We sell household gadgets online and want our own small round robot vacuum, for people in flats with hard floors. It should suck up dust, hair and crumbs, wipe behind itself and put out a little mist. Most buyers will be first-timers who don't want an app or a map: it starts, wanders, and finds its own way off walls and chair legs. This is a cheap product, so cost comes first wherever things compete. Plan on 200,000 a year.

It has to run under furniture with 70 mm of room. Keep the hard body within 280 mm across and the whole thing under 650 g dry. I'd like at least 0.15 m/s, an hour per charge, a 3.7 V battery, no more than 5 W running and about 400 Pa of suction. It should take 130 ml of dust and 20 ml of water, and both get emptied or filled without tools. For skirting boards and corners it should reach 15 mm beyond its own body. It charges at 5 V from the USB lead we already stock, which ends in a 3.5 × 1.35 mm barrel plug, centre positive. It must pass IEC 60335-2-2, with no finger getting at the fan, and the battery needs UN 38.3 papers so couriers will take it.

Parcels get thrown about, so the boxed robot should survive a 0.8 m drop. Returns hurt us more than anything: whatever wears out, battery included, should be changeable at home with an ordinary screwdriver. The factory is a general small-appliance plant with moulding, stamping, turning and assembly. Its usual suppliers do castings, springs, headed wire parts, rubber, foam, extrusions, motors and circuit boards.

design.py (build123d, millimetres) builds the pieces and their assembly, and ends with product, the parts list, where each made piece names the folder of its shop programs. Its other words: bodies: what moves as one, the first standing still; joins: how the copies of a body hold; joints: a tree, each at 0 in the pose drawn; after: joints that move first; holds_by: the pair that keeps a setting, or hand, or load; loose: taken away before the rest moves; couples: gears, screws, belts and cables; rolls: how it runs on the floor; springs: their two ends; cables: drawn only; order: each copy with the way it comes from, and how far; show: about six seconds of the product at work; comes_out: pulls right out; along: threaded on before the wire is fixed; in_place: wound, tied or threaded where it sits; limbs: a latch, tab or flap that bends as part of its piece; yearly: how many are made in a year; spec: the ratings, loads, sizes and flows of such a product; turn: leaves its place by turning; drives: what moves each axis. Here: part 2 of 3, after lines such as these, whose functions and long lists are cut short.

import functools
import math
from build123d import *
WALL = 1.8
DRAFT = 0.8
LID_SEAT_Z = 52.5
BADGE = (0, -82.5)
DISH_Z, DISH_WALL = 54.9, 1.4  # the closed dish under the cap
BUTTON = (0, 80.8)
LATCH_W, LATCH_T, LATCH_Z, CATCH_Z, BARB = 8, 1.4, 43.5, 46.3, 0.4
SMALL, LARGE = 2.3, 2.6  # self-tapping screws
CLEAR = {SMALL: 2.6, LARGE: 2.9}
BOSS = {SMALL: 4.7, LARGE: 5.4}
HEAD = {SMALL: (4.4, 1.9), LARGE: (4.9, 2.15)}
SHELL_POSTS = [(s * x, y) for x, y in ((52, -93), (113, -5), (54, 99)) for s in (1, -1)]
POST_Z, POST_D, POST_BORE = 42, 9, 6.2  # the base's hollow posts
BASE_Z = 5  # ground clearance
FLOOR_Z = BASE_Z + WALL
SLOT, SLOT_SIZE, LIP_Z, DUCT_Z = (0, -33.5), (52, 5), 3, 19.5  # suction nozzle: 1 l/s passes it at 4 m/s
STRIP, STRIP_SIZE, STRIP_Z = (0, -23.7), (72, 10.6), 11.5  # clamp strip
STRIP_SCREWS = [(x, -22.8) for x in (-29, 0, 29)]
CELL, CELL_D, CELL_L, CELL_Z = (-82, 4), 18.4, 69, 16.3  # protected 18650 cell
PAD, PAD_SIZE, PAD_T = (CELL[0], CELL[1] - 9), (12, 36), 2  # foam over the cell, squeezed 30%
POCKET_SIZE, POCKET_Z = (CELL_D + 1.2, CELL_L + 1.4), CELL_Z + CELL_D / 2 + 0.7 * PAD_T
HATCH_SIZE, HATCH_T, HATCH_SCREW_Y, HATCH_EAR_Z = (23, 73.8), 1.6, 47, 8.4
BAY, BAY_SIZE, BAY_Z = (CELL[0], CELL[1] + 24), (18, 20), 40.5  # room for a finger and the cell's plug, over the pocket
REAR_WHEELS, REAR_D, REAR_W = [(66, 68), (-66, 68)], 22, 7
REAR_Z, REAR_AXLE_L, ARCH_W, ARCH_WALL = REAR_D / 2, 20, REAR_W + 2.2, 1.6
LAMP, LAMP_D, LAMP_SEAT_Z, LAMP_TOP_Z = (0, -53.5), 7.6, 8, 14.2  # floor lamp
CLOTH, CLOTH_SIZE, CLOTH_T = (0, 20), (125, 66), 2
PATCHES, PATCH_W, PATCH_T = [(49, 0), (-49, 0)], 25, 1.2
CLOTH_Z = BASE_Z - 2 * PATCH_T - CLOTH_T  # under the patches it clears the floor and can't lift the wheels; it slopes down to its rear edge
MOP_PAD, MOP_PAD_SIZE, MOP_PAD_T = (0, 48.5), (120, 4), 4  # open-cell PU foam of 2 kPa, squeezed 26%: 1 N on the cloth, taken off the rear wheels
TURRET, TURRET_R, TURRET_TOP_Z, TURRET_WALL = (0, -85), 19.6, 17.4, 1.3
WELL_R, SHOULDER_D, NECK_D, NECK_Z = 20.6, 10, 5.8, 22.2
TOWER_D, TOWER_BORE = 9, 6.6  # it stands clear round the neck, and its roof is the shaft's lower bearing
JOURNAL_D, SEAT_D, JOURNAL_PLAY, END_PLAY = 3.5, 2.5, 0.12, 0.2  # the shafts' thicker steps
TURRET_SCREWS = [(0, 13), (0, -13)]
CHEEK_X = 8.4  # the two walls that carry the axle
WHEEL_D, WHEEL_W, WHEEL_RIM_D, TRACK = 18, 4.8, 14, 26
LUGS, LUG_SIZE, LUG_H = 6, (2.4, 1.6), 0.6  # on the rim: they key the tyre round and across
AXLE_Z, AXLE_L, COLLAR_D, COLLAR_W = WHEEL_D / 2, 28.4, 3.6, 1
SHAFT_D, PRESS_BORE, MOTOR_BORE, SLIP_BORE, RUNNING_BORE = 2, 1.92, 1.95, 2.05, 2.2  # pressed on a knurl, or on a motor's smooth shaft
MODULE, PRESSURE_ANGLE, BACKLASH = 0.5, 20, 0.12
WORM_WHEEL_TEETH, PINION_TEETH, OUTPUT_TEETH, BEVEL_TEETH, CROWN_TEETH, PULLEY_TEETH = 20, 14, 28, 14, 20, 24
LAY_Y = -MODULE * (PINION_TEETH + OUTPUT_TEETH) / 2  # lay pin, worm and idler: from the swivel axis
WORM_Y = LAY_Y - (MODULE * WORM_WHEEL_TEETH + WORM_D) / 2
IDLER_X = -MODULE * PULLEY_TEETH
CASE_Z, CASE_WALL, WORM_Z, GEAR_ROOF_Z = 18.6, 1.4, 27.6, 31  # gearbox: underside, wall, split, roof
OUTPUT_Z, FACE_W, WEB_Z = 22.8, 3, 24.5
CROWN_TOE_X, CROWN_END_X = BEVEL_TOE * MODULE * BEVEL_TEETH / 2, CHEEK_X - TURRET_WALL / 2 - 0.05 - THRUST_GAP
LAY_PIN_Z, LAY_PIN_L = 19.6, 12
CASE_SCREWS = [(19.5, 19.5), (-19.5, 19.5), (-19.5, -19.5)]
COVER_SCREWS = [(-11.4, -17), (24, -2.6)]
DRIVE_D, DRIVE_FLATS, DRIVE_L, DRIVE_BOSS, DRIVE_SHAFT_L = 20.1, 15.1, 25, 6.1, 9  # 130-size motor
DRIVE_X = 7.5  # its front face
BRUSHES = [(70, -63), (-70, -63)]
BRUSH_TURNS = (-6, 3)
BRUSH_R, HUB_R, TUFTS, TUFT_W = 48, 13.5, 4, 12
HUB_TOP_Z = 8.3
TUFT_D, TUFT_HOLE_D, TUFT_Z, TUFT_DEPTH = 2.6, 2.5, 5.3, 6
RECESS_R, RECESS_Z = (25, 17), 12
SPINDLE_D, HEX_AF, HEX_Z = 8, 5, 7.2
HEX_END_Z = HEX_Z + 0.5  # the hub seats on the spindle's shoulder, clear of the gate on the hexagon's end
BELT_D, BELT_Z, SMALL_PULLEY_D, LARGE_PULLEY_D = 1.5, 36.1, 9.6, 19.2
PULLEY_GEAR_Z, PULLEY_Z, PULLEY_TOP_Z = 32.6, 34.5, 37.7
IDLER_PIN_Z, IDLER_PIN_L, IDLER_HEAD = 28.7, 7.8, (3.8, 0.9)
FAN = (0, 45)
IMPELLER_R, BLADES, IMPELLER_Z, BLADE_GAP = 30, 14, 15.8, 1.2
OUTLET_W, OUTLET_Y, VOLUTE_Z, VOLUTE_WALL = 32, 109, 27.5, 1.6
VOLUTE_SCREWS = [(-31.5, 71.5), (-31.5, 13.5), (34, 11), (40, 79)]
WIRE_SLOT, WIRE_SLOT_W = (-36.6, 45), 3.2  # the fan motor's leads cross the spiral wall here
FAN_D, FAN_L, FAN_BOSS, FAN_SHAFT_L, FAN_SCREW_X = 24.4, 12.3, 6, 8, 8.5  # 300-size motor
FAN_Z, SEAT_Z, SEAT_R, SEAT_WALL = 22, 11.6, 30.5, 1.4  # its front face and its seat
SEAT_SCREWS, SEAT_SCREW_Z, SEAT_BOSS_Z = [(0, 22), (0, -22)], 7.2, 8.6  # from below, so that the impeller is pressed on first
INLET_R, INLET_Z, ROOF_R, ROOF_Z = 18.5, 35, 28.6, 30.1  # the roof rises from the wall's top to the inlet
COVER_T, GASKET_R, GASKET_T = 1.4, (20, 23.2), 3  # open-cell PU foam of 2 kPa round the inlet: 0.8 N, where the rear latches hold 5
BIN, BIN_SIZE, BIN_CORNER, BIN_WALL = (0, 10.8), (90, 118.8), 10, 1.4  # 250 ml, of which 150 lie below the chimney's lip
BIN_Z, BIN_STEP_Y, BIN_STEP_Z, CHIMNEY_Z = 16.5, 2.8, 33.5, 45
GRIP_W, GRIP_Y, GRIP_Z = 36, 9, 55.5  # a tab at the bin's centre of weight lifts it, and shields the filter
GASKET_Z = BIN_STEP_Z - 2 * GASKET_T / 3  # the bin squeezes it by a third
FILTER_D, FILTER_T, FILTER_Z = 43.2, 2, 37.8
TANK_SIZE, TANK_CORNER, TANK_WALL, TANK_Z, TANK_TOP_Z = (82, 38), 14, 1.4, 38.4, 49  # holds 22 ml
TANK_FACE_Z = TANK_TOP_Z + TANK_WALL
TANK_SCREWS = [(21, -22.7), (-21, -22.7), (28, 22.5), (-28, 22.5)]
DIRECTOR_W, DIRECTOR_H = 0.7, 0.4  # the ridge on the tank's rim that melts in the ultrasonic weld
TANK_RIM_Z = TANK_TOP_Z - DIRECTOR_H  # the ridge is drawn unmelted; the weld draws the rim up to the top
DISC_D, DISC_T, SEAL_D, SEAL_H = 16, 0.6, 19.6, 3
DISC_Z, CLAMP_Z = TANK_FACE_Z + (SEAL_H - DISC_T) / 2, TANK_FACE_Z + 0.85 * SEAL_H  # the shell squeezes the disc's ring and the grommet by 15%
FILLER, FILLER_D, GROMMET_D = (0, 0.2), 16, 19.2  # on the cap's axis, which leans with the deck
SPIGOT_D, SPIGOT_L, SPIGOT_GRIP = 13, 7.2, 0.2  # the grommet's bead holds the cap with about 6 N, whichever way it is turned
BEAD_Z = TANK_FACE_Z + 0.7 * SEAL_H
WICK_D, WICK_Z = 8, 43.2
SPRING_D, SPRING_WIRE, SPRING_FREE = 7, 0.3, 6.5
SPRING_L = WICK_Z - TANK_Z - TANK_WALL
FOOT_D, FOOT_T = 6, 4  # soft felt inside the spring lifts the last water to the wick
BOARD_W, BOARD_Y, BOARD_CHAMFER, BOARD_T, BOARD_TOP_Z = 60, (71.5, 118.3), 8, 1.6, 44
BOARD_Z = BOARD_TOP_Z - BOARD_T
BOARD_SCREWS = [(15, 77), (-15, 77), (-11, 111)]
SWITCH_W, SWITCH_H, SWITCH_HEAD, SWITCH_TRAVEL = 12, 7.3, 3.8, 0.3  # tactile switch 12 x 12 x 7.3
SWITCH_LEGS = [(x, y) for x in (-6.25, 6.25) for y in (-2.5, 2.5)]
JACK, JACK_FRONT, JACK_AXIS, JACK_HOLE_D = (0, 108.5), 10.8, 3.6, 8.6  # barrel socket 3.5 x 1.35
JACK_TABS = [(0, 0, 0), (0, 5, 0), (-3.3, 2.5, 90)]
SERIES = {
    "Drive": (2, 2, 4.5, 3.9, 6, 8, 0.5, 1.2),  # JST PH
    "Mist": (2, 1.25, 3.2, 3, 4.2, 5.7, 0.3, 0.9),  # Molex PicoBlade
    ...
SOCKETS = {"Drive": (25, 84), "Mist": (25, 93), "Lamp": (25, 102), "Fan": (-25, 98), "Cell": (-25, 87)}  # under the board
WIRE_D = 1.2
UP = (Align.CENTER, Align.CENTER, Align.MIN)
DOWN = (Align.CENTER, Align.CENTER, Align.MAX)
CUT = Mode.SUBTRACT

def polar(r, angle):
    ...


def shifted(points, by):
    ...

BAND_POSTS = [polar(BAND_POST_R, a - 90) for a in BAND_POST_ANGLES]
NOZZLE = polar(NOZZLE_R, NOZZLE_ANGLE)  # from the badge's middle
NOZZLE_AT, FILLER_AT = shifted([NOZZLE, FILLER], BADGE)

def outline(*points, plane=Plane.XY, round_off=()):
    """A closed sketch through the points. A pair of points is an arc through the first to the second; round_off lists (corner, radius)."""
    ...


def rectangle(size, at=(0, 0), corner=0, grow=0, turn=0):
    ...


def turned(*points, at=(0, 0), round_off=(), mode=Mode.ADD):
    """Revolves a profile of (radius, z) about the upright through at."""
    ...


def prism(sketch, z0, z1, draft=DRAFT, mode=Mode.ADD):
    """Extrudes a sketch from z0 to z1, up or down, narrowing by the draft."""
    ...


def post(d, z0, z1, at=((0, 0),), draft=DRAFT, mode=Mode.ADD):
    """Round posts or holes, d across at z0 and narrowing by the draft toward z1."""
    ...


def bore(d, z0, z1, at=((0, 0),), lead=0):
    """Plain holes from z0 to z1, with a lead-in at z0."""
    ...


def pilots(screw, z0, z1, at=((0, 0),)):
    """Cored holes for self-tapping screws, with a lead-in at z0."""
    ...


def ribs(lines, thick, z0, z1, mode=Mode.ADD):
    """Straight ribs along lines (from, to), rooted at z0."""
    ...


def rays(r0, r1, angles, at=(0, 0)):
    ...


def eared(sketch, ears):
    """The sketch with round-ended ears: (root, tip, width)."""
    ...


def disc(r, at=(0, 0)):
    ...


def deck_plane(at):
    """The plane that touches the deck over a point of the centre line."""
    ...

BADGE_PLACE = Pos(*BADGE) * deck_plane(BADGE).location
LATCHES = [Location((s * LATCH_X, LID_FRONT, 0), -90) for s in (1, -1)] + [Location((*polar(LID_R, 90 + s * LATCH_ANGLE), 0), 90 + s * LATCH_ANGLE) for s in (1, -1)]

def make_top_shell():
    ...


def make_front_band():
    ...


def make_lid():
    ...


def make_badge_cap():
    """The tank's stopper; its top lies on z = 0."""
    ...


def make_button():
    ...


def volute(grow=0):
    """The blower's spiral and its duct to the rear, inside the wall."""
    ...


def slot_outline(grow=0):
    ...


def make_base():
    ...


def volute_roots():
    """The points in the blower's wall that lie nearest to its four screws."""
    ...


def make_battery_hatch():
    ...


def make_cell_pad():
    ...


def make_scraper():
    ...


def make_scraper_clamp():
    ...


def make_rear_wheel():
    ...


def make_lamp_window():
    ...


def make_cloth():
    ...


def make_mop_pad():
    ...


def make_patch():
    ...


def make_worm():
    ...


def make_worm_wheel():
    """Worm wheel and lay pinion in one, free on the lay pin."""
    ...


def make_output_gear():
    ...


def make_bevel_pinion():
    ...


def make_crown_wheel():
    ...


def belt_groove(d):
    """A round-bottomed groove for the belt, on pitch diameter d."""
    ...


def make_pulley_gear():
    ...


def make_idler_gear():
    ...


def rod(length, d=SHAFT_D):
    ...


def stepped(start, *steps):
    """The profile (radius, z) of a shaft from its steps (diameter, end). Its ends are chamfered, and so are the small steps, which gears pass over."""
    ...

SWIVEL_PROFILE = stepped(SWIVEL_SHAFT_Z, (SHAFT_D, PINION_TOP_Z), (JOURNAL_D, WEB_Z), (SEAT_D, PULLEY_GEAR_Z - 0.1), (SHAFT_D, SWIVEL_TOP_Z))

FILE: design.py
AXLE_PROFILE = stepped(-AXLE_L / 2, (SHAFT_D, CROWN_TOE_X - COLLAR_W), (COLLAR_D, CROWN_TOE_X), (SEAT_D, CROWN_END_X - 0.3), (SHAFT_D, AXLE_L / 2))


def make_swivel_shaft():
    with BuildPart() as shaft:
        turned(*SWIVEL_PROFILE)
    return shaft.part


def make_drive_axle():
    with BuildPart() as axle:
        turned(*AXLE_PROFILE)
    return axle.part


def make_lay_pin():
    return rod(LAY_PIN_L)


def make_rear_axle():
    return rod(REAR_AXLE_L)


def make_idler_pin():
    r, (d, high) = SHAFT_D / 2, IDLER_HEAD
    with BuildPart() as pin:
        turned((0, 0), (r - 0.2, 0), (r, 0.2), (r, IDLER_PIN_L), (d / 2, IDLER_PIN_L), (d / 2, IDLER_PIN_L + high - 0.3), (d / 2 - 0.3, IDLER_PIN_L + high), (0, IDLER_PIN_L + high))
    return pin.part


# ================================================================ turret and gearbox
TURRET_FOOT_Z = BASE_Z + TURRET_WALL
WHEEL_SLOTS = [(s * TRACK / 2, 0) for s in (1, -1)]


def make_turret():
    roof = TURRET_TOP_Z - TURRET_WALL
    with BuildPart() as turret:
        post(2 * TURRET_R, TURRET_FOOT_Z, TURRET_TOP_Z, draft=0.6)
        post(2 * (TURRET_R - TURRET_WALL), TURRET_FOOT_Z, roof, draft=0.6, mode=CUT)
        ribs([((x, -7), (x, 7)) for x in (CHEEK_X, -CHEEK_X)], TURRET_WALL + 0.2, roof, TURRET_FOOT_Z)
        post(BOSS[SMALL] + 0.2, roof, TURRET_FOOT_Z, TURRET_SCREWS, 0.6)
        r = RUNNING_BORE / 2
        bearing = outline((-r - 0.1, BASE_Z), (-r, AXLE_Z - 0.1), ((0, AXLE_Z + r - 0.1), (r, AXLE_Z - 0.1)), (r + 0.1, BASE_Z), plane=Plane.YZ)
        extrude(bearing, CHEEK_X + 2, both=True, mode=CUT)
        post(SHOULDER_D, TURRET_TOP_Z, CASE_Z, draft=0)
        post(NECK_D, CASE_Z, NECK_Z, draft=0.6)
        chamfer(turret.faces().sort_by(Axis.Z)[-1].edges(), 0.3)
        bore(JOURNAL_D + JOURNAL_PLAY, roof, NECK_Z, lead=0.2)
        for at in WHEEL_SLOTS:
            prism(rectangle((WHEEL_W + 1.2, 13), at, 1), roof - 1, CASE_Z, 0, CUT)
        pilots(SMALL, TURRET_FOOT_Z, roof - 0.5, TURRET_SCREWS)
    return turret.part


def make_turret_cover():
    crown = (MODULE * BEVEL_TEETH / 2 + 0.35, 0)
    with BuildPart() as cover:
        post(2 * TURRET_R, BASE_Z, TURRET_FOOT_Z, draft=0)
        prism(rectangle((6.6, 12.8), crown, 1.6), BASE_Z, 2.1, 3)  # bulge under the crown wheel
        prism(rectangle((4.2, 10.4), crown, 0.5), TURRET_FOOT_Z, 3.2, 3, CUT)
        for at in WHEEL_SLOTS:
            prism(rectangle((WHEEL_W + 1.2, WHEEL_D + 0.4), at, 1.5), BASE_Z, TURRET_FOOT_Z, 0, CUT)
        for x in (CHEEK_X, -CHEEK_X):  # tongues that shut the axle's bearings
            prism(rectangle((1.3, SHAFT_D), (x, 0)), TURRET_FOOT_Z, AXLE_Z - RUNNING_BORE / 2 - 0.1, 0)
        bore(CLEAR[SMALL], BASE_Z, TURRET_FOOT_Z, TURRET_SCREWS)
    return cover.part


def lugs(grow, mode):
    wide, thick = LUG_SIZE
    ribs(rays(WHEEL_RIM_D / 2 - 0.6, WHEEL_RIM_D / 2 + LUG_H, range(0, 360, 360 // LUGS)), wide + 2 * grow, -thick / 2 - grow, thick / 2 + grow, mode)


def make_drive_wheel():
    """Its inner side lies at -z."""
    r, half, hub = WHEEL_RIM_D / 2, WHEEL_W / 2, CHEEK_X + TURRET_WALL / 2 + 0.3 - TRACK / 2
    with BuildPart() as wheel:
        turned((0, hub), (2.2, hub), (2.2, -half), (r, -half), (r, half - 0.6), (r - 0.3, half), (r - 1.3, half),
               (r - 1.4, -half + 1.4), (2.3, -half + 1.4), (2.2, half), (0, half))
        lugs(0, Mode.ADD)
        bore(PRESS_BORE, hub, (AXLE_L - TRACK) / 2, lead=0.25)  # blind: it stops on the axle's end
    return wheel.part


def make_tyre():
    r, half = WHEEL_D / 2, WHEEL_W / 2
    corners = [(r, -half), (r, half)]
    inner = 0.97 * WHEEL_RIM_D / 2  # stretched onto its rim
    with BuildPart() as tyre:
        turned((inner, -half), *corners, (inner, half), round_off=[(c, 0.8) for c in corners])
        lugs(0.05, CUT)
    return tyre.part


def gear_room(grow=0):
    return eared(disc(MODULE * OUTPUT_TEETH / 2 + 1.2 + grow), [((0, -4), (0, WORM_Y - 1), 2 * (DRIVE_X - CASE_WALL + grow))])


def motor_bay(grow=0):
    return rectangle((DRIVE_L + 0.4, DRIVE_D + 0.3), (DRIVE_X + DRIVE_L / 2 + 0.1, WORM_Y), 0.3, grow)


def terminal_window():
    return rectangle((5, DRIVE_D - 3), (DRIVE_X + DRIVE_L + 2, WORM_Y))


def motor_openings():
    """The seat of the motor's boss, and the window for its terminals."""
    with Locations(Location((DRIVE_X - 1, WORM_Y, WORM_Z), (0, 90, 0))):
        Cylinder(DRIVE_BOSS / 2 + 0.05, 4, mode=CUT)
    for way in (1, -1):
        prism(terminal_window(), WORM_Z, WORM_Z + way * (DRIVE_BOSS / 2 + 0.25), 2, CUT)


def make_gear_case():
    floor = WORM_Z - DRIVE_FLATS / 2
    with BuildPart() as case:
        prism(eared(disc(WELL_R + 3.2), [((0.7 * x, 0.7 * y), (x, y), 10) for x, y in CASE_SCREWS]), CASE_Z, floor, 0)
        turned((WELL_R + 1.8, CASE_Z), (WELL_R + 2, CASE_Z - 1.4), (WELL_R + 3.2, CASE_Z - 1.4), (WELL_R + 3.2, CASE_Z))  # rim that centres it on the well
        prism(gear_room(CASE_WALL + 0.1), CASE_Z, WORM_Z, 0.6)
        prism(motor_bay(CASE_WALL + 0.1), CASE_Z, WORM_Z, 0.6)
        prism(eared(disc(3, COVER_SCREWS[1]), [((COVER_SCREWS[1][0], -8), COVER_SCREWS[1], 6)]), CASE_Z, floor, 0)
        post(BOSS[SMALL] + 0.1, floor, WORM_Z, COVER_SCREWS, 0.6)
        prism(gear_room(), WORM_Z, floor, 0.6, CUT)
        prism(motor_bay(), WORM_Z, floor, 0.6, CUT)
        motor_openings()
        post(TOWER_D, floor, WEB_Z - END_PLAY, draft=0.6)
        post(TOWER_BORE, CASE_Z, NECK_Z + 0.3, draft=0.6, mode=CUT)
        post(TOWER_BORE + 0.6, CASE_Z, CASE_Z + 0.45, draft=45, mode=CUT)
        bore(JOURNAL_D + JOURNAL_PLAY, NECK_Z + 0.3, WEB_Z, lead=0.2)
        post(4.6, floor, OUTPUT_Z - 0.5, [(0, LAY_Y)], 0)
        bore(SLIP_BORE, OUTPUT_Z - 0.5, LAY_PIN_Z, [(0, LAY_Y)], 0.2)
        bore(CLEAR[SMALL], CASE_Z, floor, CASE_SCREWS)
        pilots(SMALL, WORM_Z, floor, COVER_SCREWS)
    return case.part


def make_gear_cover():
    top, hump, ear = GEAR_ROOF_Z + CASE_WALL, WORM_Z + DRIVE_FLATS / 2, WORM_Z + CASE_WALL
    idler, lay = [(IDLER_X, 0)], [(0, LAY_Y)]
    with BuildPart() as cover:
        prism(gear_room(CASE_WALL), WORM_Z, top, 0.6)
        prism(motor_bay(CASE_WALL), WORM_Z, hump + CASE_WALL, 0.6)
        post(5.2, WORM_Z, top, idler, 0.6)
        (ax, ay), (bx, by) = COVER_SCREWS
        prism(eared(disc(2.6, idler[0]), [(idler[0], (-7, 0), 5.2), ((-6, ay), (ax, ay), 6), ((bx, -8), (bx, by), 6)]), WORM_Z, ear, 0)
        ribs([(idler[0], (-8, 0))], 1.4, ear, top - 0.5)
        prism(gear_room(), WORM_Z, GEAR_ROOF_Z, 0.6, CUT)
        prism(motor_bay(), WORM_Z, hump, 0.6, CUT)
        motor_openings()
        post(5, GEAR_ROOF_Z, WORM_Z + FACE_W / 2 + 0.2, lay + [(0, 0)], 0)
        post(4.6, top, top + 0.6, lay, 0)
        bore(SLIP_BORE, WORM_Z + FACE_W / 2 + 0.2, LAY_PIN_Z + LAY_PIN_L + 0.2, lay, 0.25)  # blind: it shuts the lay pin in
        bore(SEAT_D + JOURNAL_PLAY, WORM_Z + FACE_W / 2 + 0.2, top, lead=0.25)
        bore(PRESS_BORE, top, IDLER_PIN_Z, idler, 0.25)  # blind: the pin stops on its floor
        bore(CLEAR[SMALL], WORM_Z, ear, COVER_SCREWS)
    return cover.part


# ================================================================ brushes
def hexagon(af):
    with BuildSketch() as sketch:
        RegularPolygon(af / 2, 6, major_radius=False)
    return sketch.sketch


def make_brush_pulley():
    r, web = LARGE_PULLEY_D / 2, PULLEY_Z + 1.4
    with BuildPart() as pulley:
        post(2 * r + 2.2, PULLEY_Z, PULLEY_TOP_Z, draft=0)
        belt_groove(LARGE_PULLEY_D)
        turned((SPINDLE_D / 2, PULLEY_TOP_Z), (SPINDLE_D / 2 + 0.1, web), (r - 2.1, web), (r - 2, PULLEY_TOP_Z), mode=CUT)
        ribs(rays(3, r - 1.5, range(0, 360, 90)), 1.1, web, PULLEY_TOP_Z)
        post(SPINDLE_D, PULLEY_Z, RECESS_Z - 0.3, draft=0.55)
        prism(hexagon(HEX_AF), RECESS_Z - 0.3, HEX_END_Z, 0.6)
        post(SPINDLE_D - 3, PULLEY_TOP_Z, RECESS_Z + 2.5, draft=0.55, mode=CUT)
        pilots(SMALL, HEX_END_Z, RECESS_Z + 2.5)
    return pulley.part


TUFT_PLACES = [Rot(0, 0, k * 360 / TUFTS) * Pos(HUB_R, 0, TUFT_Z) for k in range(TUFTS)]  # x runs along the tuft


def make_brush_hub():
    rim, top, seat = 3.1, HUB_TOP_Z, HEX_Z - 1.4
    with BuildPart() as hub:
        turned((0, 1.6), ((HUB_R / 2, 1.95), (HUB_R - 0.3, rim)), (HUB_R, top), (HUB_R - 1.5, top), (HUB_R - 1.6, rim + 1.2), ((HUB_R / 2, 3.45), (0, 3.1)),
               round_off=[((HUB_R - 0.3, rim), 0.8)])
        for angle in range(0, 360, 360 // TUFTS):  # lugs for the tufts
            prism(rectangle((HUB_R - 6.2, TUFT_D + 2.2), polar(HUB_R / 2 + 2.1, angle), 0.6, turn=angle), 3.3, top, 0.6)
        post(SPINDLE_D + 0.6, 2.5, RECESS_Z - 0.3, draft=0.6)
        prism(hexagon(HEX_AF + 0.12), RECESS_Z - 0.3, HEX_Z, 0.6, CUT)
        post(HEAD[SMALL][0] + 0.7, 1, seat, draft=0.6, mode=CUT)
        bore(CLEAR[SMALL], seat, HEX_Z)
        with Locations(*[place * Pos(-TUFT_DEPTH, 0, 0) * Rot(0, 90, 0) for place in TUFT_PLACES]):
            Cylinder(TUFT_HOLE_D / 2, TUFT_DEPTH + 1, align=UP, mode=CUT)
    return hub.part


def make_tuft():
    """A bundle of bristles along x, drawn as nine strands and as the floor bends them: free, their tips hang 2 lower"""
    reach = BRUSH_R - HUB_R
    with BuildPart() as tuft:
        with Locations(Location((-TUFT_DEPTH, 0, 0), (0, 90, 0))):
            Cylinder(TUFT_D / 2, TUFT_DEPTH + 1.5, align=UP)
        for k in range(-4, 5):
            root = Vector(0.8, 0.17 * k, 0.35 if k % 2 else -0.3)
            way = Vector(reach, k * (TUFT_W - 1) / 8, 0.62 + 0.25 * (k % 2) - TUFT_Z) - root
            with Locations(Plane(root, z_dir=way)):
                Cone(0.42, 0.6, reach - 0.5, align=UP)
    return tuft.part


BELT_ENDS = [(TURRET, BRUSHES[0]), ((TURRET[0] + IDLER_X, TURRET[1]), BRUSHES[1])]
BELT_SPANS = [math.dist(*ends) for ends in BELT_ENDS]
BELT_LENGTHS = [round((2 * span + math.pi * (SMALL_PULLEY_D + LARGE_PULLEY_D) / 2) / 1.1) for span in BELT_SPANS]  # slack; fitted 10% longer


def belt(span):
    r1, r2 = SMALL_PULLEY_D / 2, LARGE_PULLEY_D / 2
    a = math.asin((r1 - r2) / span)
    top1, top2 = (r1 * math.sin(a), r1 * math.cos(a)), (span + r2 * math.sin(a), r2 * math.cos(a))
    with BuildPart() as cord:
        with BuildLine() as middle:
            Line(top1, top2)
            ThreePointArc(top2, (span + r2, 0), (top2[0], -top2[1]))
            Line((top2[0], -top2[1]), (top1[0], -top1[1]))
            ThreePointArc((top1[0], -top1[1]), (-r1, 0), top1)
        with BuildSketch(Plane(origin=(*top1, 0), z_dir=(math.cos(a), -math.sin(a), 0))):
            Circle(BELT_D / 2)
        sweep(path=middle.wire())
    return cord.part


def make_long_belt():
    return belt(BELT_SPANS[0])


def make_short_belt():
    return belt(BELT_SPANS[1])


# ================================================================ blower and dust bin
def make_fan_seat():
    cup = FAN_D / 2 + 0.15
    with BuildPart() as seat:
        turned((0, FAN_Z), (cup, FAN_Z), (cup + 0.15, SEAT_Z), (SEAT_R - SEAT_WALL - 0.1, SEAT_Z), (SEAT_R - SEAT_WALL, FLOOR_Z), (SEAT_R, FLOOR_Z), (SEAT_R - 0.1, SEAT_Z + SEAT_WALL),
               (cup + SEAT_WALL + 0.15, SEAT_Z + SEAT_WALL), (cup + SEAT_WALL, FAN_Z + SEAT_WALL), (0, FAN_Z + SEAT_WALL),
               round_off=[((SEAT_R - 0.1, SEAT_Z + SEAT_WALL), 1.2), ((cup + SEAT_WALL, FAN_Z + SEAT_WALL), 1.2)])
        bore(FAN_BOSS + 0.1, FAN_Z, FAN_Z + 2, lead=0.3)
        bore(2.3, FAN_Z, FAN_Z + 2, [(FAN_SCREW_X, 0), (-FAN_SCREW_X, 0)])
        for end in (SEAT_BOSS_Z, SEAT_SCREW_Z + 7.5):
            post(BOSS[SMALL] + 0.1, SEAT_Z + SEAT_WALL / 2, end, SEAT_SCREWS, 0.6)
        pilots(SMALL, SEAT_BOSS_Z, SEAT_SCREW_Z + 6.6, SEAT_SCREWS)
        prism(rectangle((5, WIRE_SLOT_W + 0.4), (-SEAT_R, 0)), FLOOR_Z, FLOOR_Z + 2.2, 0, CUT)  # way for the leads
    return seat.part


def make_impeller():
    back, crown, hub = IMPELLER_Z + 1.2, FAN_Z + 3.8, FAN_Z + FAN_SHAFT_L
    with BuildSketch() as blade:
        SlotArc(Edge.make_three_point_arc(polar(19.6, 0), polar(25, -13), polar(IMPELLER_R - 0.9, -28)), 1.3)
    with BuildPart() as impeller:
        turned((0, FAN_Z + 2), (2.3, FAN_Z + 2), (2.4, crown), (14.4, crown), (15.3, IMPELLER_Z), (IMPELLER_R, IMPELLER_Z), (IMPELLER_R, back), (16.5, back), (15.6, crown + 1.2),
               (2.4, crown + 1.2), (2.3, hub + 1), (0, hub + 1), round_off=[((14.4, crown), 2), ((15.6, crown + 1.2), 3.2)])
        for k in range(BLADES):
            prism(blade.sketch.moved(Rot(0, 0, k * 360 / BLADES)), back, ROOF_Z, 0.8)
        turned((INLET_R, ROOF_Z - BLADE_GAP), (ROOF_R, VOLUTE_Z - BLADE_GAP), (IMPELLER_R, VOLUTE_Z - BLADE_GAP), (IMPELLER_R, INLET_Z), (INLET_R, INLET_Z), mode=CUT)  # the blades follow the roof
        bore(MOTOR_BORE, FAN_Z + 2, hub, lead=0.25)  # blind: it stops on the shaft's end
    return impeller.part


def make_blower_cover():
    top, guard = VOLUTE_Z + COVER_T, INLET_Z - 2.5
    with BuildPart() as cover:
        prism(eared(volute(VOLUTE_WALL), [(root, at, 6.2) for root, at in zip(volute_roots(), VOLUTE_SCREWS)]), VOLUTE_Z, top, 0)
        with BuildPart():  # lip inside the wall
            prism(volute(-0.2), VOLUTE_Z - 1.2, VOLUTE_Z, 0)
            prism(volute(-1.3), VOLUTE_Z - 1.2, VOLUTE_Z, 0, CUT)
        prism(rectangle((1.6, WIRE_SLOT_W + 0.1), WIRE_SLOT), VOLUTE_Z, FLOOR_Z + 2.2, 0.55)  # shuts the wire slot above the leads
        turned((0, top), (ROOF_R, top), (GASKET_R[1], GASKET_Z), (GASKET_R[0], GASKET_Z), (GASKET_R[0] - 0.05, INLET_Z - 0.4), (GASKET_R[0] - 0.35, INLET_Z), (0, INLET_Z), at=FAN)
        turned((0, VOLUTE_Z), (ROOF_R, VOLUTE_Z), (INLET_R, ROOF_Z), (INLET_R - 0.05, guard + 0.7), (INLET_R, INLET_Z), (0, INLET_Z), at=FAN, mode=CUT)
        ribs([shifted([polar(4, a), polar(INLET_R + 0.7, a + 30)], FAN) for a in range(0, 360, 60)], 1.3, guard, guard + 1.4)  # finger guard
        post(10, guard, guard + 1.4, [FAN], 0)
        turned((11, guard), (12.3, guard), (12.3, guard + 1.4), (11, guard + 1.4), at=FAN)
        bore(CLEAR[SMALL], VOLUTE_Z, top, VOLUTE_SCREWS)
    return cover.part


def make_inlet_gasket():
    with BuildPart() as gasket:
        Cylinder(GASKET_R[1], GASKET_T, align=UP)
        bore(2 * GASKET_R[0], 0, GASKET_T)
    return gasket.part


def make_dust_bin():
    flange = LID_SEAT_Z + BIN_WALL

    def tub(inset, mode):
        with BuildPart() as body:
            prism(rectangle(BIN_SIZE, BIN, BIN_CORNER, -inset), flange, BIN_Z + inset)
            prism(rectangle((200, 100), (0, BIN_STEP_Y + 50 - inset)), BIN_Z - 1, BIN_STEP_Z + inset, mode=CUT)
        add(body.part, mode=mode)

    with BuildPart() as dust_bin:
        tub(0, Mode.ADD)
        prism(rectangle(BIN_SIZE, BIN, BIN_CORNER, 2), LID_SEAT_Z, flange, 0)
        tub(BIN_WALL, CUT)
        prism(slot_outline(1.6 + BIN_WALL), BIN_Z, DUCT_Z + 0.1 + BIN_WALL)  # a socket for the base's duct
        prism(slot_outline(BIN_WALL), DUCT_Z, CHIMNEY_Z, 0.6)  # the chimney keeps the dust from falling back
        prism(slot_outline(1.6), BIN_Z, DUCT_Z + 0.1, mode=CUT)
        prism(slot_outline(), DUCT_Z, CHIMNEY_Z, 0.6, CUT)
        half = GRIP_W / 2
        ribs([((-half, GRIP_Y), (half, GRIP_Y)), *[((x, GRIP_Y - 3), (x, GRIP_Y + 3)) for x in (half, -half)]], 1.5, BIN_STEP_Z + BIN_WALL, GRIP_Z)
        prism(slot_outline(2.1), BIN_Z, BIN_Z + 0.7, 45, CUT)
        post(FILTER_D, BIN_STEP_Z + BIN_WALL, FILTER_Z, [FAN])
        post(2 * GASKET_R[0] + 0.7, BIN_STEP_Z, FILTER_Z, [FAN], 0.6, CUT)
        ribs(rays(0.8 - FILTER_D / 2, FILTER_D / 2 - 0.8, (0, 60, 120), FAN), 1.4, FILTER_Z - 1.4, FILTER_Z)  # bars that carry the filter
    return dust_bin.part


def make_filter():
    with BuildPart() as felt:
        Cylinder(FILTER_D / 2 - 0.2, FILTER_T, align=UP)
    return felt.part


def make_filter_ring():
    r, foot, lip = 0.98 * FILTER_D / 2, BIN_STEP_Z + BIN_WALL, FILTER_Z + 0.85 * FILTER_T
    slope = math.tan(math.radians(DRAFT))  # soft, and stretched onto the bin's collar
    with BuildPart() as ring:
        turned((r + 0.3, foot), (r + 1.4, foot), (r + 1.3, lip + 1.2), (r - 2.4, lip + 1.2), (r - 2.4, lip), (r - (lip - foot) * slope, lip), (r - 0.5 * slope, foot + 0.5), round_off=[((r + 1.3, lip + 1.2), 0.8)])
    return ring.part


# ================================================================ mister
def tank_outline(grow=0):
    return rectangle(TANK_SIZE, corner=TANK_CORNER, grow=grow)


def make_tank():
    floor = TANK_Z + TANK_WALL
    with BuildPart() as tank:
        prism(tank_outline(), TANK_RIM_Z, TANK_Z, 1)
        fillet(tank.faces().sort_by(Axis.Z)[0].edges(), 2)
        with BuildPart(mode=CUT) as water:
            prism(tank_outline(-TANK_WALL), TANK_RIM_Z, floor, 1)
            fillet(water.faces().sort_by(Axis.Z)[0].edges(), 0.7)
        ribs(rays(WICK_D / 2 + 0.15, WICK_D / 2 + 3, range(0, 360, 90), NOZZLE), 1.3, floor, WICK_Z + 3)  # they guide wick and spring
        with BuildSketch() as ridge:
            add(tank_outline((DIRECTOR_W - TANK_WALL) / 2))
            add(tank_outline((-DIRECTOR_W - TANK_WALL) / 2), mode=CUT)
        prism(ridge.sketch, TANK_RIM_Z, TANK_TOP_Z, 35)
    return tank.part


def make_tank_top():
    with BuildPart() as top:
        prism(eared(tank_outline(), [((x, 0.6 * y), (x, y), 7) for x, y in TANK_SCREWS]), TANK_TOP_Z, TANK_FACE_Z, 0)
        with BuildPart():  # tongue that locates the weld
            prism(tank_outline(-TANK_WALL - 0.1), TANK_TOP_Z - 1.2, TANK_TOP_Z, 0)
            prism(tank_outline(-TANK_WALL - 1.2), TANK_TOP_Z - 1.2, TANK_TOP_Z, 0, CUT)
        post(SEAL_D + 2.7, TANK_FACE_Z, TANK_FACE_Z + 0.9, [NOZZLE], 0)  # a rim round the disc's ring
        bore(SEAL_D + 0.5, TANK_FACE_Z + 0.9, TANK_FACE_Z, [NOZZLE], 0.2)
        bore(WICK_D + 0.5, TANK_FACE_Z, TANK_TOP_Z, [NOZZLE], 0.3)
        bore(FILLER_D, TANK_FACE_Z, TANK_TOP_Z, [FILLER], 0.3)
        bore(CLEAR[SMALL], TANK_TOP_Z, TANK_FACE_Z, TANK_SCREWS)
    return top.part


def make_filler_grommet():
    """It seals the shell's dish to the tank, and its bead grips the cap."""
    r, inner, bead = FILLER_D / 2 + 0.15, SPIGOT_D / 2 + 0.25, SPIGOT_D / 2 - SPIGOT_GRIP
    low, top, flange = TANK_TOP_Z - 0.3, DISH_Z - 0.1, TANK_FACE_Z + SEAL_H
    with BuildPart() as grommet:
        turned((inner, low), (r - 0.4, low), (r, low + 0.4), (r, TANK_FACE_Z), (GROMMET_D / 2, TANK_FACE_Z), (GROMMET_D / 2, flange), (r, flange), (r, top - 0.4), (r - 0.4, top),
               (inner + 0.3, top), (inner, top - 0.5), (inner, BEAD_Z + 0.7), ((bead, BEAD_Z), (inner, BEAD_Z - 0.7)))
    return grommet.part


def make_mist_disc():
    with BuildPart() as plate:
        Cylinder(DISC_D / 2, DISC_T, align=UP)
        bore(8, DISC_T, 0.1)  # the ceramic ring leaves the perforated foil bare
    return plate.part


def make_disc_seal():
    lift = DISC_Z - TANK_FACE_Z
    with BuildPart() as seal:
        turned((5.2, 0), (SEAL_D / 2, 0), (SEAL_D / 2, SEAL_H), (5.2, SEAL_H), (5.2, lift + DISC_T), (DISC_D / 2, lift + DISC_T), (DISC_D / 2, lift), (5.2, lift))
    return seal.part


def make_wick():
    return rod(DISC_Z - WICK_Z, WICK_D)


def make_wick_foot():
    with BuildPart() as foot:
        Cylinder(FOOT_D / 2, FOOT_T, align=UP)
    return foot.part


def make_wick_spring():
    with BuildPart() as spring:
        Cylinder(SPRING_D / 2, SPRING_L, align=UP)
        Cylinder(SPRING_D / 2 - SPRING_WIRE, SPRING_L, align=UP, mode=CUT)
    return spring.part


# ================================================================ electrics
def pins(name, at=(0, 0)):
    count, pitch, *_ = SERIES[name]
    return [(at[0], at[1] + pitch * (k - (count - 1) / 2)) for k in range(count)]


def pin_hole(name):
    return round(1.5 * SERIES[name][6] + 0.05, 1)


def board_corners():
    x, (y0, y1), c = BOARD_W / 2, BOARD_Y, BOARD_CHAMFER
    return [(-x, y0), (x, y0), (x, y1 - c), (x - 2 * c, y1), (2 * c - x, y1), (-x, y1 - c)]

def make_board():
    with BuildPart() as board:
        prism(outline(*board_corners()), 0, BOARD_T, 0)
        bore(2.7, 0, BOARD_T, BOARD_SCREWS)
        bore(1.2, 0, BOARD_T, shifted(SWITCH_LEGS, BUTTON))
        for name, at in SOCKETS.items():
            bore(pin_hole(name), 0, BOARD_T, pins(name, at))
        for x, y, turn in JACK_TABS:
            prism(rectangle((2, 0.8), (JACK[0] + x, JACK[1] + y), 0.39, turn=turn), 0, BOARD_T, 0, CUT)
    return board.part


def socket(name):
    """An upright header; it hangs from z = 0 down."""
    count, pitch, wide, ends, high, _, pin, _ = SERIES[name]
    long = pitch * (count - 1) + ends
    with BuildPart() as header:
        Box(wide, long, high, align=DOWN)
        with Locations((0, 0, -high / 4)):
            Box(wide - 1, long - 1, high, align=DOWN, mode=CUT)
            with Locations((wide / 2 - 0.25, 0, 0)):
                Box(1, 1.2, high, align=DOWN, mode=CUT)  # keyway
        with Locations(*pins(name)):
            Box(pin, pin, 3, align=UP)
    return header.part


def plug(name):
    count, pitch, wide, ends, high, mated, *_ = SERIES[name]
    long = pitch * (count - 1) + ends
    with BuildPart() as housing:
        with Locations((0, 0, -high / 4)):
            Box(wide - 0.96, long - 0.96, mated - high / 4, align=DOWN)  # a friction fit in its header
            with Locations((wide / 2 - 0.35, 0, 0)):
                Box(0.6, 1, mated - high / 4, align=DOWN)  # key
        with Locations((0, 0, -high - 0.2)):
            Box(wide - 0.1, long - 0.1, mated - high - 0.2, align=DOWN)
    return housing.part


def make_drive_socket():
    return socket("Drive")


def make_drive_plug():
    return plug("Drive")


def make_mist_socket():
    return socket("Mist")


def make_mist_plug():
    return plug("Mist")


def make_lamp_socket():
    return socket("Lamp")


def make_lamp_plug():
    return plug("Lamp")


def make_fan_socket():
    return socket("Fan")


def make_fan_plug():
    return plug("Fan")


def make_cell_socket():
    return socket("Cell")


def make_cell_plug():
    return plug("Cell")


def make_switch():
    with BuildPart() as body:
        Box(SWITCH_W, SWITCH_W, 3.5, align=UP)
        bore(7, 3.5, 2.7 - SWITCH_TRAVEL)
        with Locations(*[(x, y, 1.3) for x, y in SWITCH_LEGS]):
            Box(0.3, 1, 4.8, align=DOWN)
            Box(0.9, 1, 0.3, align=DOWN)
    return body.part


def make_switch_plunger():
    with BuildPart() as plunger:
        post(6.8, 2.7, 4.3, draft=0)
        prism(rectangle((SWITCH_HEAD, SWITCH_HEAD)), 4.3, SWITCH_H, 0)
    return plunger.part


def make_charging_socket():
    """Barrel socket 3.5 x 1.35, its mouth toward +y."""
    with BuildPart() as jack:
        prism(rectangle((6.4, 2.5), (0, JACK_FRONT - 1.25)), 0, 6.5, 0)
        prism(rectangle((6.4, 11.5), (0, JACK_FRONT - 5.75)), 0, JACK_AXIS, 0)
        with Locations(Location((0, JACK_FRONT, JACK_AXIS), (90, 0, 0))):
            Cylinder(2.6, 11.5, align=UP)
            Cylinder(1.95, 8.5, align=UP, mode=CUT)
            with Locations((0, 0, 1)):
                Cylinder(0.65, 8, align=UP)
        for x, y, turn in JACK_TABS:
            prism(rectangle((1.6, 0.3), (x, y), turn=turn), -3, 1, 0)
    return jack.part


def make_cell():
    with BuildPart() as cell:
        Cylinder(CELL_D / 2, CELL_L)
        fillet(cell.edges().filter_by(GeomType.CIRCLE), 0.8)
    return cell.part


def make_lamp():
    with BuildPart() as lamp:
        turned((0, 0), (2.9, 0), (2.9, 1), (2.5, 1), (2.5, 6.1), ((1.77, 7.87), (0, 8.6)))
        with Locations((1.25, 0, 0), (-1.25, 0, 0)):
            Box(0.5, 0.5, 4, align=DOWN)
    return lamp.part


def motor(d, flats, length, cap, tabs, boss, boss_h, screws=()):
    """A brushed motor's can; its front face lies on z = 0."""
    with BuildPart() as can:
        Cylinder(d / 2, length - cap, align=DOWN)
        if flats:
            Box(2 * d, flats, 2 * length, mode=Mode.INTERSECT)
        fillet(can.faces().sort_by(Axis.Z)[-1].edges(), 0.9)
        with BuildPart():  # plastic end cap
            post(d - 1, cap - length, -length, draft=0)
            Box(2 * d, (flats or 2 * d) - 1, 3 * length, mode=Mode.INTERSECT)
        post(boss, 0, boss_h, draft=0)
        bore(SHAFT_D + 0.04, boss_h, -boss_h - 1)
        post(boss, -length, -length - tabs / 2, draft=0)
        with Locations((-0.33 * d, 0, -length), (0.33 * d, 0, -length)):
            Box(0.4, d / 10, tabs, align=DOWN)
        for x in screws:
            bore(2, 0, -3, [(x, 0)])
    return can.part


def motor_shaft(length, boss_h):
    with BuildPart() as shaft:
        post(SHAFT_D, -boss_h - 0.9, length, draft=0)
        chamfer(shaft.edges().group_by(Axis.Z)[-1], 0.2)
    return shaft.part


def make_drive_motor():
    return motor(DRIVE_D, DRIVE_FLATS, DRIVE_L, 5, 3, DRIVE_BOSS, 1.6)


def make_drive_rotor():
    return motor_shaft(DRIVE_SHAFT_L, 1.6)


def make_fan_motor():
    return motor(FAN_D, None, FAN_L, 2.5, 2.5, FAN_BOSS, 1.2, (-FAN_SCREW_X, FAN_SCREW_X))


def make_fan_rotor():
    return motor_shaft(FAN_SHAFT_L, 1.2)


def capacitor(span):
    """A ceramic disc whose legs reach two terminals span apart."""
    with BuildPart() as part:
        with Locations((0, 5.4, 0)):
            Cylinder(2, 1.4)
        x = span / 2 - 0.45
        ribs([line for s in (1, -1) for line in (((s * 1.2, 5), (s * x, 1.8)), ((s * x, 2), (s * x, 0)))], 0.5, -0.25, 0.25)
    return part.part


def make_drive_capacitor():
    return capacitor(0.66 * DRIVE_D)


def make_fan_capacitor():
    return capacitor(0.66 * FAN_D)


def screw(d, length, head, point):
    r, (across, high) = d / 2, head
    with BuildPart() as bolt:
        turned((0, -length), (point[0] / 2, -length), (r, point[1] - length), (r, 0), (across / 2, 0), (across / 2, 0.55 * high), ((0.44 * across, 0.85 * high), (0.33 * across, high)), (0, high))
        for turn in (0, 90):  # cross recess
            prism(rectangle((0.55 * across, 0.5), turn=turn), 0.45 * high, high, 0, CUT)
    return bolt.part


def make_small_screw():
    return screw(SMALL, 6, HEAD[SMALL], (0.5, 1.84))


def make_long_screw():
    return screw(SMALL, 8, HEAD[SMALL], (0.5, 1.84))


def make_shell_screw():
    return screw(LARGE, 8, HEAD[LARGE], (0.5, 2.08))


def make_motor_screw():
    return screw(2, 4, (4, 1.6), (1.5, 0.24))


# ================================================================ assembly
def at(point, z=0.0, turn=0):
    return Location((point[0], point[1], z), (0, 0, turn))


def from_below(point, z):
    return Location((point[0], point[1], z), (180, 0, 0))


def along_x(x, y, z, way=1):
    """A place whose z axis points along x and whose x axis points up."""
    return Plane((x, y, z), x_dir=(0, 0, 1), z_dir=(way, 0, 0)).location


def on_turret(x, y, z):
    return [TURRET[0] + x, TURRET[1] + y, z]


DRIVE_MOTOR_PLACE = Plane(on_turret(DRIVE_X, WORM_Y, WORM_Z), x_dir=(0, 1, 0), z_dir=(-1, 0, 0)).location
WORM_PLACE = Plane(on_turret(0, WORM_Y, WORM_Z), x_dir=(0, 1, 0), z_dir=(1, 0, 0)).location
TERMINAL_X = DRIVE_X + DRIVE_L + 2.5
BRUSH_PLACES = [at(point, 0, turn) for point, turn in zip(BRUSHES, BRUSH_TURNS)]
BELT_PLACES = [at(a, BELT_Z, math.degrees(math.atan2(b[1] - a[1], b[0] - a[0]))) for a, b in BELT_ENDS]
WHEEL_PLACES = [along_x(*on_turret(s * TRACK / 2, 0, AXLE_Z), s) for s in (1, -1)]
IDLER = shifted([(IDLER_X, 0)], TURRET)[0]
CELL_PLACES = [at(SOCKETS["Cell"], BOARD_Z), at(BAY, BAY_Z, -90)]  # the lead from the board, and the cell's own; plus is on the same pin of both
CLOTH_END = CLOTH[1] + CLOTH_SIZE[1] / 2
CLOTH_PLACE = Location((CLOTH[0], CLOTH_END, 0), (-math.degrees(math.atan2(CLOTH_Z, CLOTH_END - PATCHES[0][1])), 0, 0)) * Pos(0, -CLOTH_SIZE[1] / 2)

if __name__ == "__main__":
    small_screw, shell_screw, long_screw, motor_screw = make_small_screw(), make_shell_screw(), make_long_screw(), make_motor_screw()
    pulley, hub, tuft, wheel, tyre = make_brush_pulley(), make_brush_hub(), make_tuft(), make_drive_wheel(), make_tyre()
    rear_wheel, rear_axle, patch, cell_socket, cell_plug = make_rear_wheel(), make_rear_axle(), make_patch(), make_cell_socket(), make_cell_plug()
    assembly = Compound(children=[
        make_base(),  # Base-1
        make_top_shell(),  # Top shell-1
        make_front_band(),  # Front band-1
        make_lid(),  # Lid-1
        BADGE_PLACE * make_badge_cap(),  # Badge cap-1
        at(BUTTON) * make_button(),  # Button-1
        *[from_below(p, POST_Z - WALL) * shell_screw for p in SHELL_POSTS],  # Shell screw
        *[from_below(p, POST_Z - WALL) * shell_screw for p in BAND_POSTS],  # Band screw
        at(TURRET) * make_turret(),  # Turret-1
        at(TURRET) * make_turret_cover(),  # Turret cover-1
        *[from_below(p, BASE_Z) * small_screw for p in shifted(TURRET_SCREWS, TURRET)],  # Turret screw
        along_x(*on_turret(0, 0, AXLE_Z)) * make_drive_axle(),  # Drive axle-1
        along_x(*on_turret(0, 0, AXLE_Z)) * make_crown_wheel(),  # Crown wheel-1
        *[place * wheel for place in WHEEL_PLACES],  # Drive wheel
        *[place * tyre for place in WHEEL_PLACES],  # Tyre
        at(TURRET) * make_swivel_shaft(),  # Swivel shaft-1
        at(TURRET, AXLE_Z, 180 / BEVEL_TEETH) * make_bevel_pinion(),  # Bevel pinion-1
        at(TURRET) * make_output_gear(),  # Output gear-1
        at(TURRET) * make_gear_case(),  # Gear case-1
        at(TURRET) * make_gear_cover(),  # Gear cover-1
        Pos(*on_turret(0, LAY_Y, LAY_PIN_Z)) * make_lay_pin(),  # Lay pin-1
        Pos(*on_turret(0, LAY_Y, 0)) * make_worm_wheel(),  # Worm wheel-1
        WORM_PLACE * make_worm(),  # Worm-1
        DRIVE_MOTOR_PLACE * make_drive_motor(),  # Drive motor-1
        DRIVE_MOTOR_PLACE * make_drive_rotor(),  # Drive rotor-1
        Plane(on_turret(TERMINAL_X, WORM_Y, WORM_Z), x_dir=(0, 1, 0), z_dir=(1, 0, 0)).location * make_drive_capacitor(),  # Drive capacitor-1
        *[at(p, WORM_Z + CASE_WALL) * small_screw for p in shifted(COVER_SCREWS, TURRET)],  # Gear cover screw
        *[at(p, WORM_Z - DRIVE_FLATS / 2) * long_screw for p in shifted(CASE_SCREWS, TURRET)],  # Gear case screw
        at(TURRET) * make_pulley_gear(),  # Pulley gear-1
        at(IDLER, 0, 180 / PULLEY_TEETH) * make_idler_gear(),  # Idler gear-1
        at(IDLER, IDLER_PIN_Z) * make_idler_pin(),  # Idler pin-1
        BELT_PLACES[0] * make_long_belt(),  # Long belt-1
        BELT_PLACES[1] * make_short_belt(),  # Short belt-1
        *[place * pulley for place in BRUSH_PLACES],  # Brush pulley
        *[place * hub for place in BRUSH_PLACES],  # Brush hub
        *[place * root * tuft for place in BRUSH_PLACES for root in TUFT_PLACES],  # Tuft
        *[from_below(p, HEX_Z - 1.4) * long_screw for p in BRUSHES],  # Brush screw
        *[along_x(x, y, REAR_Z) * rear_wheel for x, y in REAR_WHEELS],  # Rear wheel
        *[along_x(x - REAR_AXLE_L / 2, y, REAR_Z) * rear_axle for x, y in REAR_WHEELS],  # Rear axle
        make_scraper(),  # Scraper-1
        make_scraper_clamp(),  # Scraper clamp-1
        *[at(p, STRIP_Z + 1.4) * small_screw for p in STRIP_SCREWS],  # Scraper screw
        at(FAN) * make_fan_seat(),  # Fan seat-1
        at(FAN, FAN_Z) * make_fan_motor(),  # Fan motor-1
        at(FAN, FAN_Z) * make_fan_rotor(),  # Fan rotor-1
        at(FAN, FAN_Z - FAN_L - 2) * make_fan_capacitor(),  # Fan capacitor-1
        *[at((FAN[0] + x, FAN[1]), FAN_Z + SEAT_WALL) * motor_screw for x in (FAN_SCREW_X, -FAN_SCREW_X)],  # Motor screw
        *[from_below(p, SEAT_SCREW_Z) * small_screw for p in shifted(SEAT_SCREWS, FAN)],  # Seat screw
        at(FAN) * make_impeller(),  # Impeller-1
        make_blower_cover(),  # Blower cover-1
        *[at(p, VOLUTE_Z + COVER_T) * small_screw for p in VOLUTE_SCREWS],  # Blower screw
        at(FAN, GASKET_Z) * make_inlet_gasket(),  # Inlet gasket-1
        make_dust_bin(),  # Dust bin-1
        at(FAN, FILTER_Z) * make_filter(),  # Filter-1
        at(FAN) * make_filter_ring(),  # Filter ring-1
        at(BADGE) * make_tank(),  # Tank-1
        at(BADGE) * make_tank_top(),  # Tank top-1
        at(NOZZLE_AT, TANK_Z + TANK_WALL) * make_wick_spring(),  # Wick spring-1
        at(NOZZLE_AT, TANK_Z + TANK_WALL) * make_wick_foot(),  # Wick foot-1
        at(NOZZLE_AT, WICK_Z) * make_wick(),  # Wick-1
        at(NOZZLE_AT, DISC_Z) * make_mist_disc(),  # Mist disc-1
        at(NOZZLE_AT, TANK_FACE_Z) * make_disc_seal(),  # Disc seal-1
        at(FILLER_AT) * make_filler_grommet(),  # Filler grommet-1
        *[from_below(p, TANK_TOP_Z) * small_screw for p in shifted(TANK_SCREWS, BADGE)],  # Tank screw
        Pos(0, 0, BOARD_Z) * make_board(),  # Board-1
        *[from_below(p, BOARD_Z) * long_screw for p in BOARD_SCREWS],  # Board screw
        at(BUTTON, BOARD_TOP_Z) * make_switch(),  # Switch-1
        at(BUTTON, BOARD_TOP_Z) * make_switch_plunger(),  # Switch plunger-1
        at(JACK, BOARD_TOP_Z) * make_charging_socket(),  # Charging socket-1
        at(SOCKETS["Drive"], BOARD_Z) * make_drive_socket(),  # Drive socket-1
        at(SOCKETS["Drive"], BOARD_Z) * make_drive_plug(),  # Drive plug-1
        at(SOCKETS["Mist"], BOARD_Z) * make_mist_socket(),  # Mist socket-1
        at(SOCKETS["Mist"], BOARD_Z) * make_mist_plug(),  # Mist plug-1
        at(SOCKETS["Lamp"], BOARD_Z) * make_lamp_socket(),  # Lamp socket-1
        at(SOCKETS["Lamp"], BOARD_Z) * make_lamp_plug(),  # Lamp plug-1
        at(SOCKETS["Fan"], BOARD_Z) * make_fan_socket(),  # Fan socket-1
        at(SOCKETS["Fan"], BOARD_Z) * make_fan_plug(),  # Fan plug-1
        *[place * cell_socket for place in CELL_PLACES],  # Cell socket
        *[place * cell_plug for place in CELL_PLACES],  # Cell plug
        Location((*CELL, CELL_Z), (90, 0, 0)) * make_cell(),  # Cell-1
        at(PAD, POCKET_Z - PAD_T) * make_cell_pad(),  # Cell pad-1
        make_battery_hatch(),  # Battery hatch-1
        from_below((CELL[0], HATCH_SCREW_Y), HATCH_EAR_Z - 1.4) * small_screw,  # Hatch screw-1
        at(LAMP) * make_lamp_window(),  # Lamp window-1
        from_below(LAMP, LAMP_TOP_Z + 1) * make_lamp(),  # Floor lamp-1
        *[at(p, BASE_Z - PATCH_T) * patch for p in PATCHES],  # Hook patch
        *[at(p, CLOTH_Z + CLOTH_T) * patch for p in PATCHES],  # Loop patch
        at(MOP_PAD, BASE_Z - MOP_PAD_T) * make_mop_pad(),  # Mop pad-1
        CLOTH_PLACE * make_cloth(),  # Cloth-1
    ])


# ================================================================ product
def made(folder, material, finish, **more):
    return {"folder": folder, "material": material, "finish": finish, **more}


def unit(name, material, finish, grams, **more):
    return {"bought": name, "material": material, "finish": finish, "grams": grams, **more}


def copies(name, count, first=1):
    return [f"{name}-{k}" for k in range(first, first + count)]


def hinge(name, moves, point, axis, on="frame"):
    return {"name": name, "type": "hinge", "on": on, "moves": moves, "at": list(point), "axis": axis}


def put(names, way=None, travel=30):
    step = {"put": [names] if isinstance(names, str) else names}
    return {**step, "from": way, "travel": travel} if way else step


def wire(colour, points, d=WIRE_D):
    """A lead through points, running on smoothly at each."""
    ways = [Vector(points[min(k + 1, len(points) - 1)]) - Vector(points[max(k - 1, 0)]) for k in range(len(points))]
    return {"d": d, "finish": f"{colour} plastic", "through": [["frame", [round(v, 2) for v in p], [round(v, 3) for v in w.normalized()]] for p, w in zip(points, ways)]}


def loom(name, colours, trunk, ends):
    """Leads that leave a plug under the board, run side by side along the trunk, and part to their ends."""
    plug_at, (*_, mated, _, d) = SOCKETS[name], SERIES[name]
    side, foot, leads = math.copysign(1, plug_at[0]), BOARD_Z - mated, []
    for k, (colour, (x, y), end) in enumerate(zip(colours, pins(name, plug_at), ends)):
        aside, points = side * (k - (len(colours) - 1) / 2) * (d + 0.1), []
        for before, here, after in zip([(x, plug_at[1], 0)] + trunk, trunk, trunk[1:] + trunk[-1:]):
            across = Vector(before[1] - after[1], after[0] - before[0]).normalized() * aside
            points.append((here[0] + across.X, here[1] + across.Y, here[2]))
        bend = [(x + side * (BEND_R - polar(BEND_R, a)[0]), y, foot - polar(BEND_R, a)[1]) for a in (0, 45, 90)]
        lead = wire(colour, [*bend, *points, *end[:-1]], d)
        lead["through"][0][2], lead["through"][2][2], lead["through"][-1][2] = [0, 0, -1], [side, 0, 0], list(end[-1])
        leads.append(lead)
    return leads


def cell_lead(colour, pin, corner, z):
    """A lead of the cell: from its plug in the bay, along a corner of the pocket, to its front end."""
    (x, y), foot = BAY, BAY_Z - SERIES["Cell"][5]
    bend = [(x + pin, y - BEND_R + polar(BEND_R, a)[0], foot - polar(BEND_R, a)[1]) for a in (0, 45, 80)]
    lead = wire(colour, [*bend, (x + 0.7 * corner, y - 10, 26), (x + corner, y - 20, z), (x + corner, CELL[1] - 22, z), (x + 0.8 * corner, CELL[1] - CELL_L / 2 + 2, CELL_Z + 6.6)])
    lead["through"][0][2] = MINUS_Z
    return lead


def latch_limb(name, place):
    root = (place * Pos(-LATCH_T / 2, 0, LID_SEAT_Z + 1)).position
    reach = Vector(LATCH_W / 2 + 0.8, 4.2, 0)
    return {"name": name, "of": "Lid-1", "box": [list(root - reach - Vector(0, 0, 11)), list(root + reach - Vector(0, 0, 1.2))], "at": list(root), "axis": list(place.y_axis.direction), "range": [0, LATCH_BEND]}


LATCH_NAMES, LATCH_BEND = [f"latch {k + 1}" for k in range(len(LATCHES))], 3.5
X, Y, Z, MINUS_X, MINUS_Z = [1, 0, 0], [0, 1, 0], [0, 0, 1], [-1, 0, 0], [0, 0, -1]
CAP_AXIS = [round(v, 5) for v in deck_plane(BADGE).z_dir]
WHITE, DARK, BLACK, NATURAL = "white plastic", "#2b2c2f plastic", "black plastic", "#efece2 plastic"
SMALL_SCREW, LONG_SCREW = {"bought": "TAPPING 2.3x6"}, {"bought": "TAPPING 2.3x8"}
DRIVE_MOTOR = "small brushed DC motor 130, 3.7 V, 16000 rpm"
FAN_MOTOR = "small brushed DC motor 300, fan winding, 3.7 V 2.2 W, 11000 rpm"
SWITCH = "tactile switch 12 x 12 x 7.3, through-hole, square head, 2.6 N"
ATOMISER = "ultrasonic mesh mist disc 16 mm, 108 kHz, 1 W, in its silicone ring, with leads"
FASTENER = "thin hook and loop pair 25 x 25, 2.4 thick when shut, self-adhesive hook side"
TERMINALS = [on_turret(TERMINAL_X + 0.5, WORM_Y + s * 0.33 * DRIVE_D, WORM_Z) for s in (1, -1)]
HEADERS, PLUGS = ([f"{name} {part}-1" for name in SOCKETS] for part in ("socket", "plug"))
FAN_LEAD_Z, BEND_R = FLOOR_Z + 0.9, 4.3
MOTOR_RPM, MOTOR_TORQUE, MOTOR_STALL, GEAR_EFFICIENCY = 10500, 0.0007, 0.0037, 0.45  # drive motor under load, pulsed to 3.0 V

product = {
    "name": "Round sweeping robot with mister",
    "yearly": 200000,
    "pieces": {
        "Base": made("base", "ABS", DARK),
        "Top shell": made("top_shell", "ABS", WHITE),
        "Front band": made("front_band", "ABS", WHITE),
        "Lid": made("lid", "ABS", WHITE),
        "Badge cap": made("badge_cap", "ABS", WHITE),
        "Button": made("button", "ABS", WHITE),
        "Turret": made("turret", "acetal (POM)", BLACK),
        "Turret cover": made("turret_cover", "ABS", BLACK),
        "Drive axle": made("drive_axle", "cold-heading steel C10C", "nickel"),
        "Crown wheel": made("crown_wheel", "acetal (POM)", NATURAL),
        "Drive wheel": made("drive_wheel", "acetal (POM)", NATURAL),
        "Tyre": made("tyre", "rubber NR", "grey rubber"),
        "Swivel shaft": made("swivel_shaft", "cold-heading steel C10C", "nickel"),
        "Bevel pinion": made("bevel_pinion", "PA6", NATURAL),
        "Output gear": made("output_gear", "acetal (POM)", NATURAL),
        "Gear case": made("gear_case", "PA6", BLACK),
        "Gear cover": made("gear_cover", "acetal (POM)", BLACK),
        "Worm wheel": made("worm_wheel", "PA6", NATURAL),
        "Worm": made("worm", "acetal (POM)", NATURAL),
        "Pulley gear": made("pulley_gear", "acetal (POM)", NATURAL),
        "Idler gear": made("idler_gear", "PA6", NATURAL),
        "Idler pin": made("idler_pin", "cold-heading steel C10C", "nickel"),
        "Brush pulley": made("brush_pulley", "acetal (POM)", NATURAL),
        "Brush hub": made("brush_hub", "PP", BLACK),
        "Rear wheel": made("rear_wheel", "PP", BLACK),
        "Scraper": made("scraper", "TPE", "grey rubber"),
        "Scraper clamp": made("scraper_clamp", "ABS", BLACK),
        "Fan seat": made("fan_seat", "ABS", "grey plastic"),
        "Impeller": made("impeller", "PP", "#dfe3e8 plastic"),
        "Blower cover": made("blower_cover", "ABS", BLACK),
        "Inlet gasket": made("inlet_gasket", "foam", "dark grey foam"),
        "Dust bin": made("dust_bin", "ABS", "#8d9299 plastic"),
        "Filter": made("filter", "felt", "light grey felt"),
        "Filter ring": made("filter_ring", "silicone", "black rubber"),
        "Tank": made("tank", "ABS", "#cfe0ea plastic"),
        "Tank top": made("tank_top", "ABS", WHITE),
        "Wick spring": made("wick_spring", "stainless steel 304", "stainless steel"),
        "Wick foot": made("wick_foot", "felt", "white felt"),
        "Filler grommet": made("filler_grommet", "silicone", "white rubber"),
        "Board": made("board", "FR4", "green"),
        "Battery hatch": made("battery_hatch", "ABS", BLACK),
        "Cell pad": made("cell_pad", "foam", "dark grey foam"),
        "Lamp window": made("lamp_window", "PS", "clear"),
        "Mop pad": made("mop_pad", "foam", "dark grey foam"),
        "Cloth": made("cloth", "felt", "#f1e4e3 felt"),
        "Drive motor": unit(DRIVE_MOTOR, "steel", "zinc steel", 16.6),
        "Drive rotor": unit(DRIVE_MOTOR, "steel", "steel", 0.27),
        "Fan motor": unit(FAN_MOTOR, "steel", "zinc steel", 21.6, threads=[{"male": False, "d": 2, "pitch": 0.4, "from": [x, 0, 0], "to": [x, 0, -3]} for x in (FAN_SCREW_X, -FAN_SCREW_X)]),
        "Fan rotor": unit(FAN_MOTOR, "steel", "steel", 0.24),
        "Drive capacitor": unit("ceramic disc capacitor 100 nF 50 V", "ceramic", "#c98a3c plastic", 0.1),
        "Fan capacitor": unit("ceramic disc capacitor 100 nF 50 V, long legs", "ceramic", "#c98a3c plastic", 0.1),
        "Long belt": unit(f"round drive belt 1.5 mm, endless, {BELT_LENGTHS[0]} long", "rubber NBR", "black rubber", 0.4, flexible=True),
        "Short belt": unit(f"round drive belt 1.5 mm, endless, {BELT_LENGTHS[1]} long", "rubber NBR", "black rubber", 0.35, flexible=True),
        "Tuft": unit("bundle of nylon bristles 0.2 mm, 41 long, doubled over an anchor wire and heat-set", "PA6", BLACK, 0.25, flexible=True),
        "Mist disc": unit(ATOMISER, "stainless steel", "stainless steel", 0.7),
        "Disc seal": unit(ATOMISER, "silicone", "white rubber", 0.7),
        "Wick": unit("cotton humidifier wick 8 mm, cut to length", "felt", "white felt", 0.1),
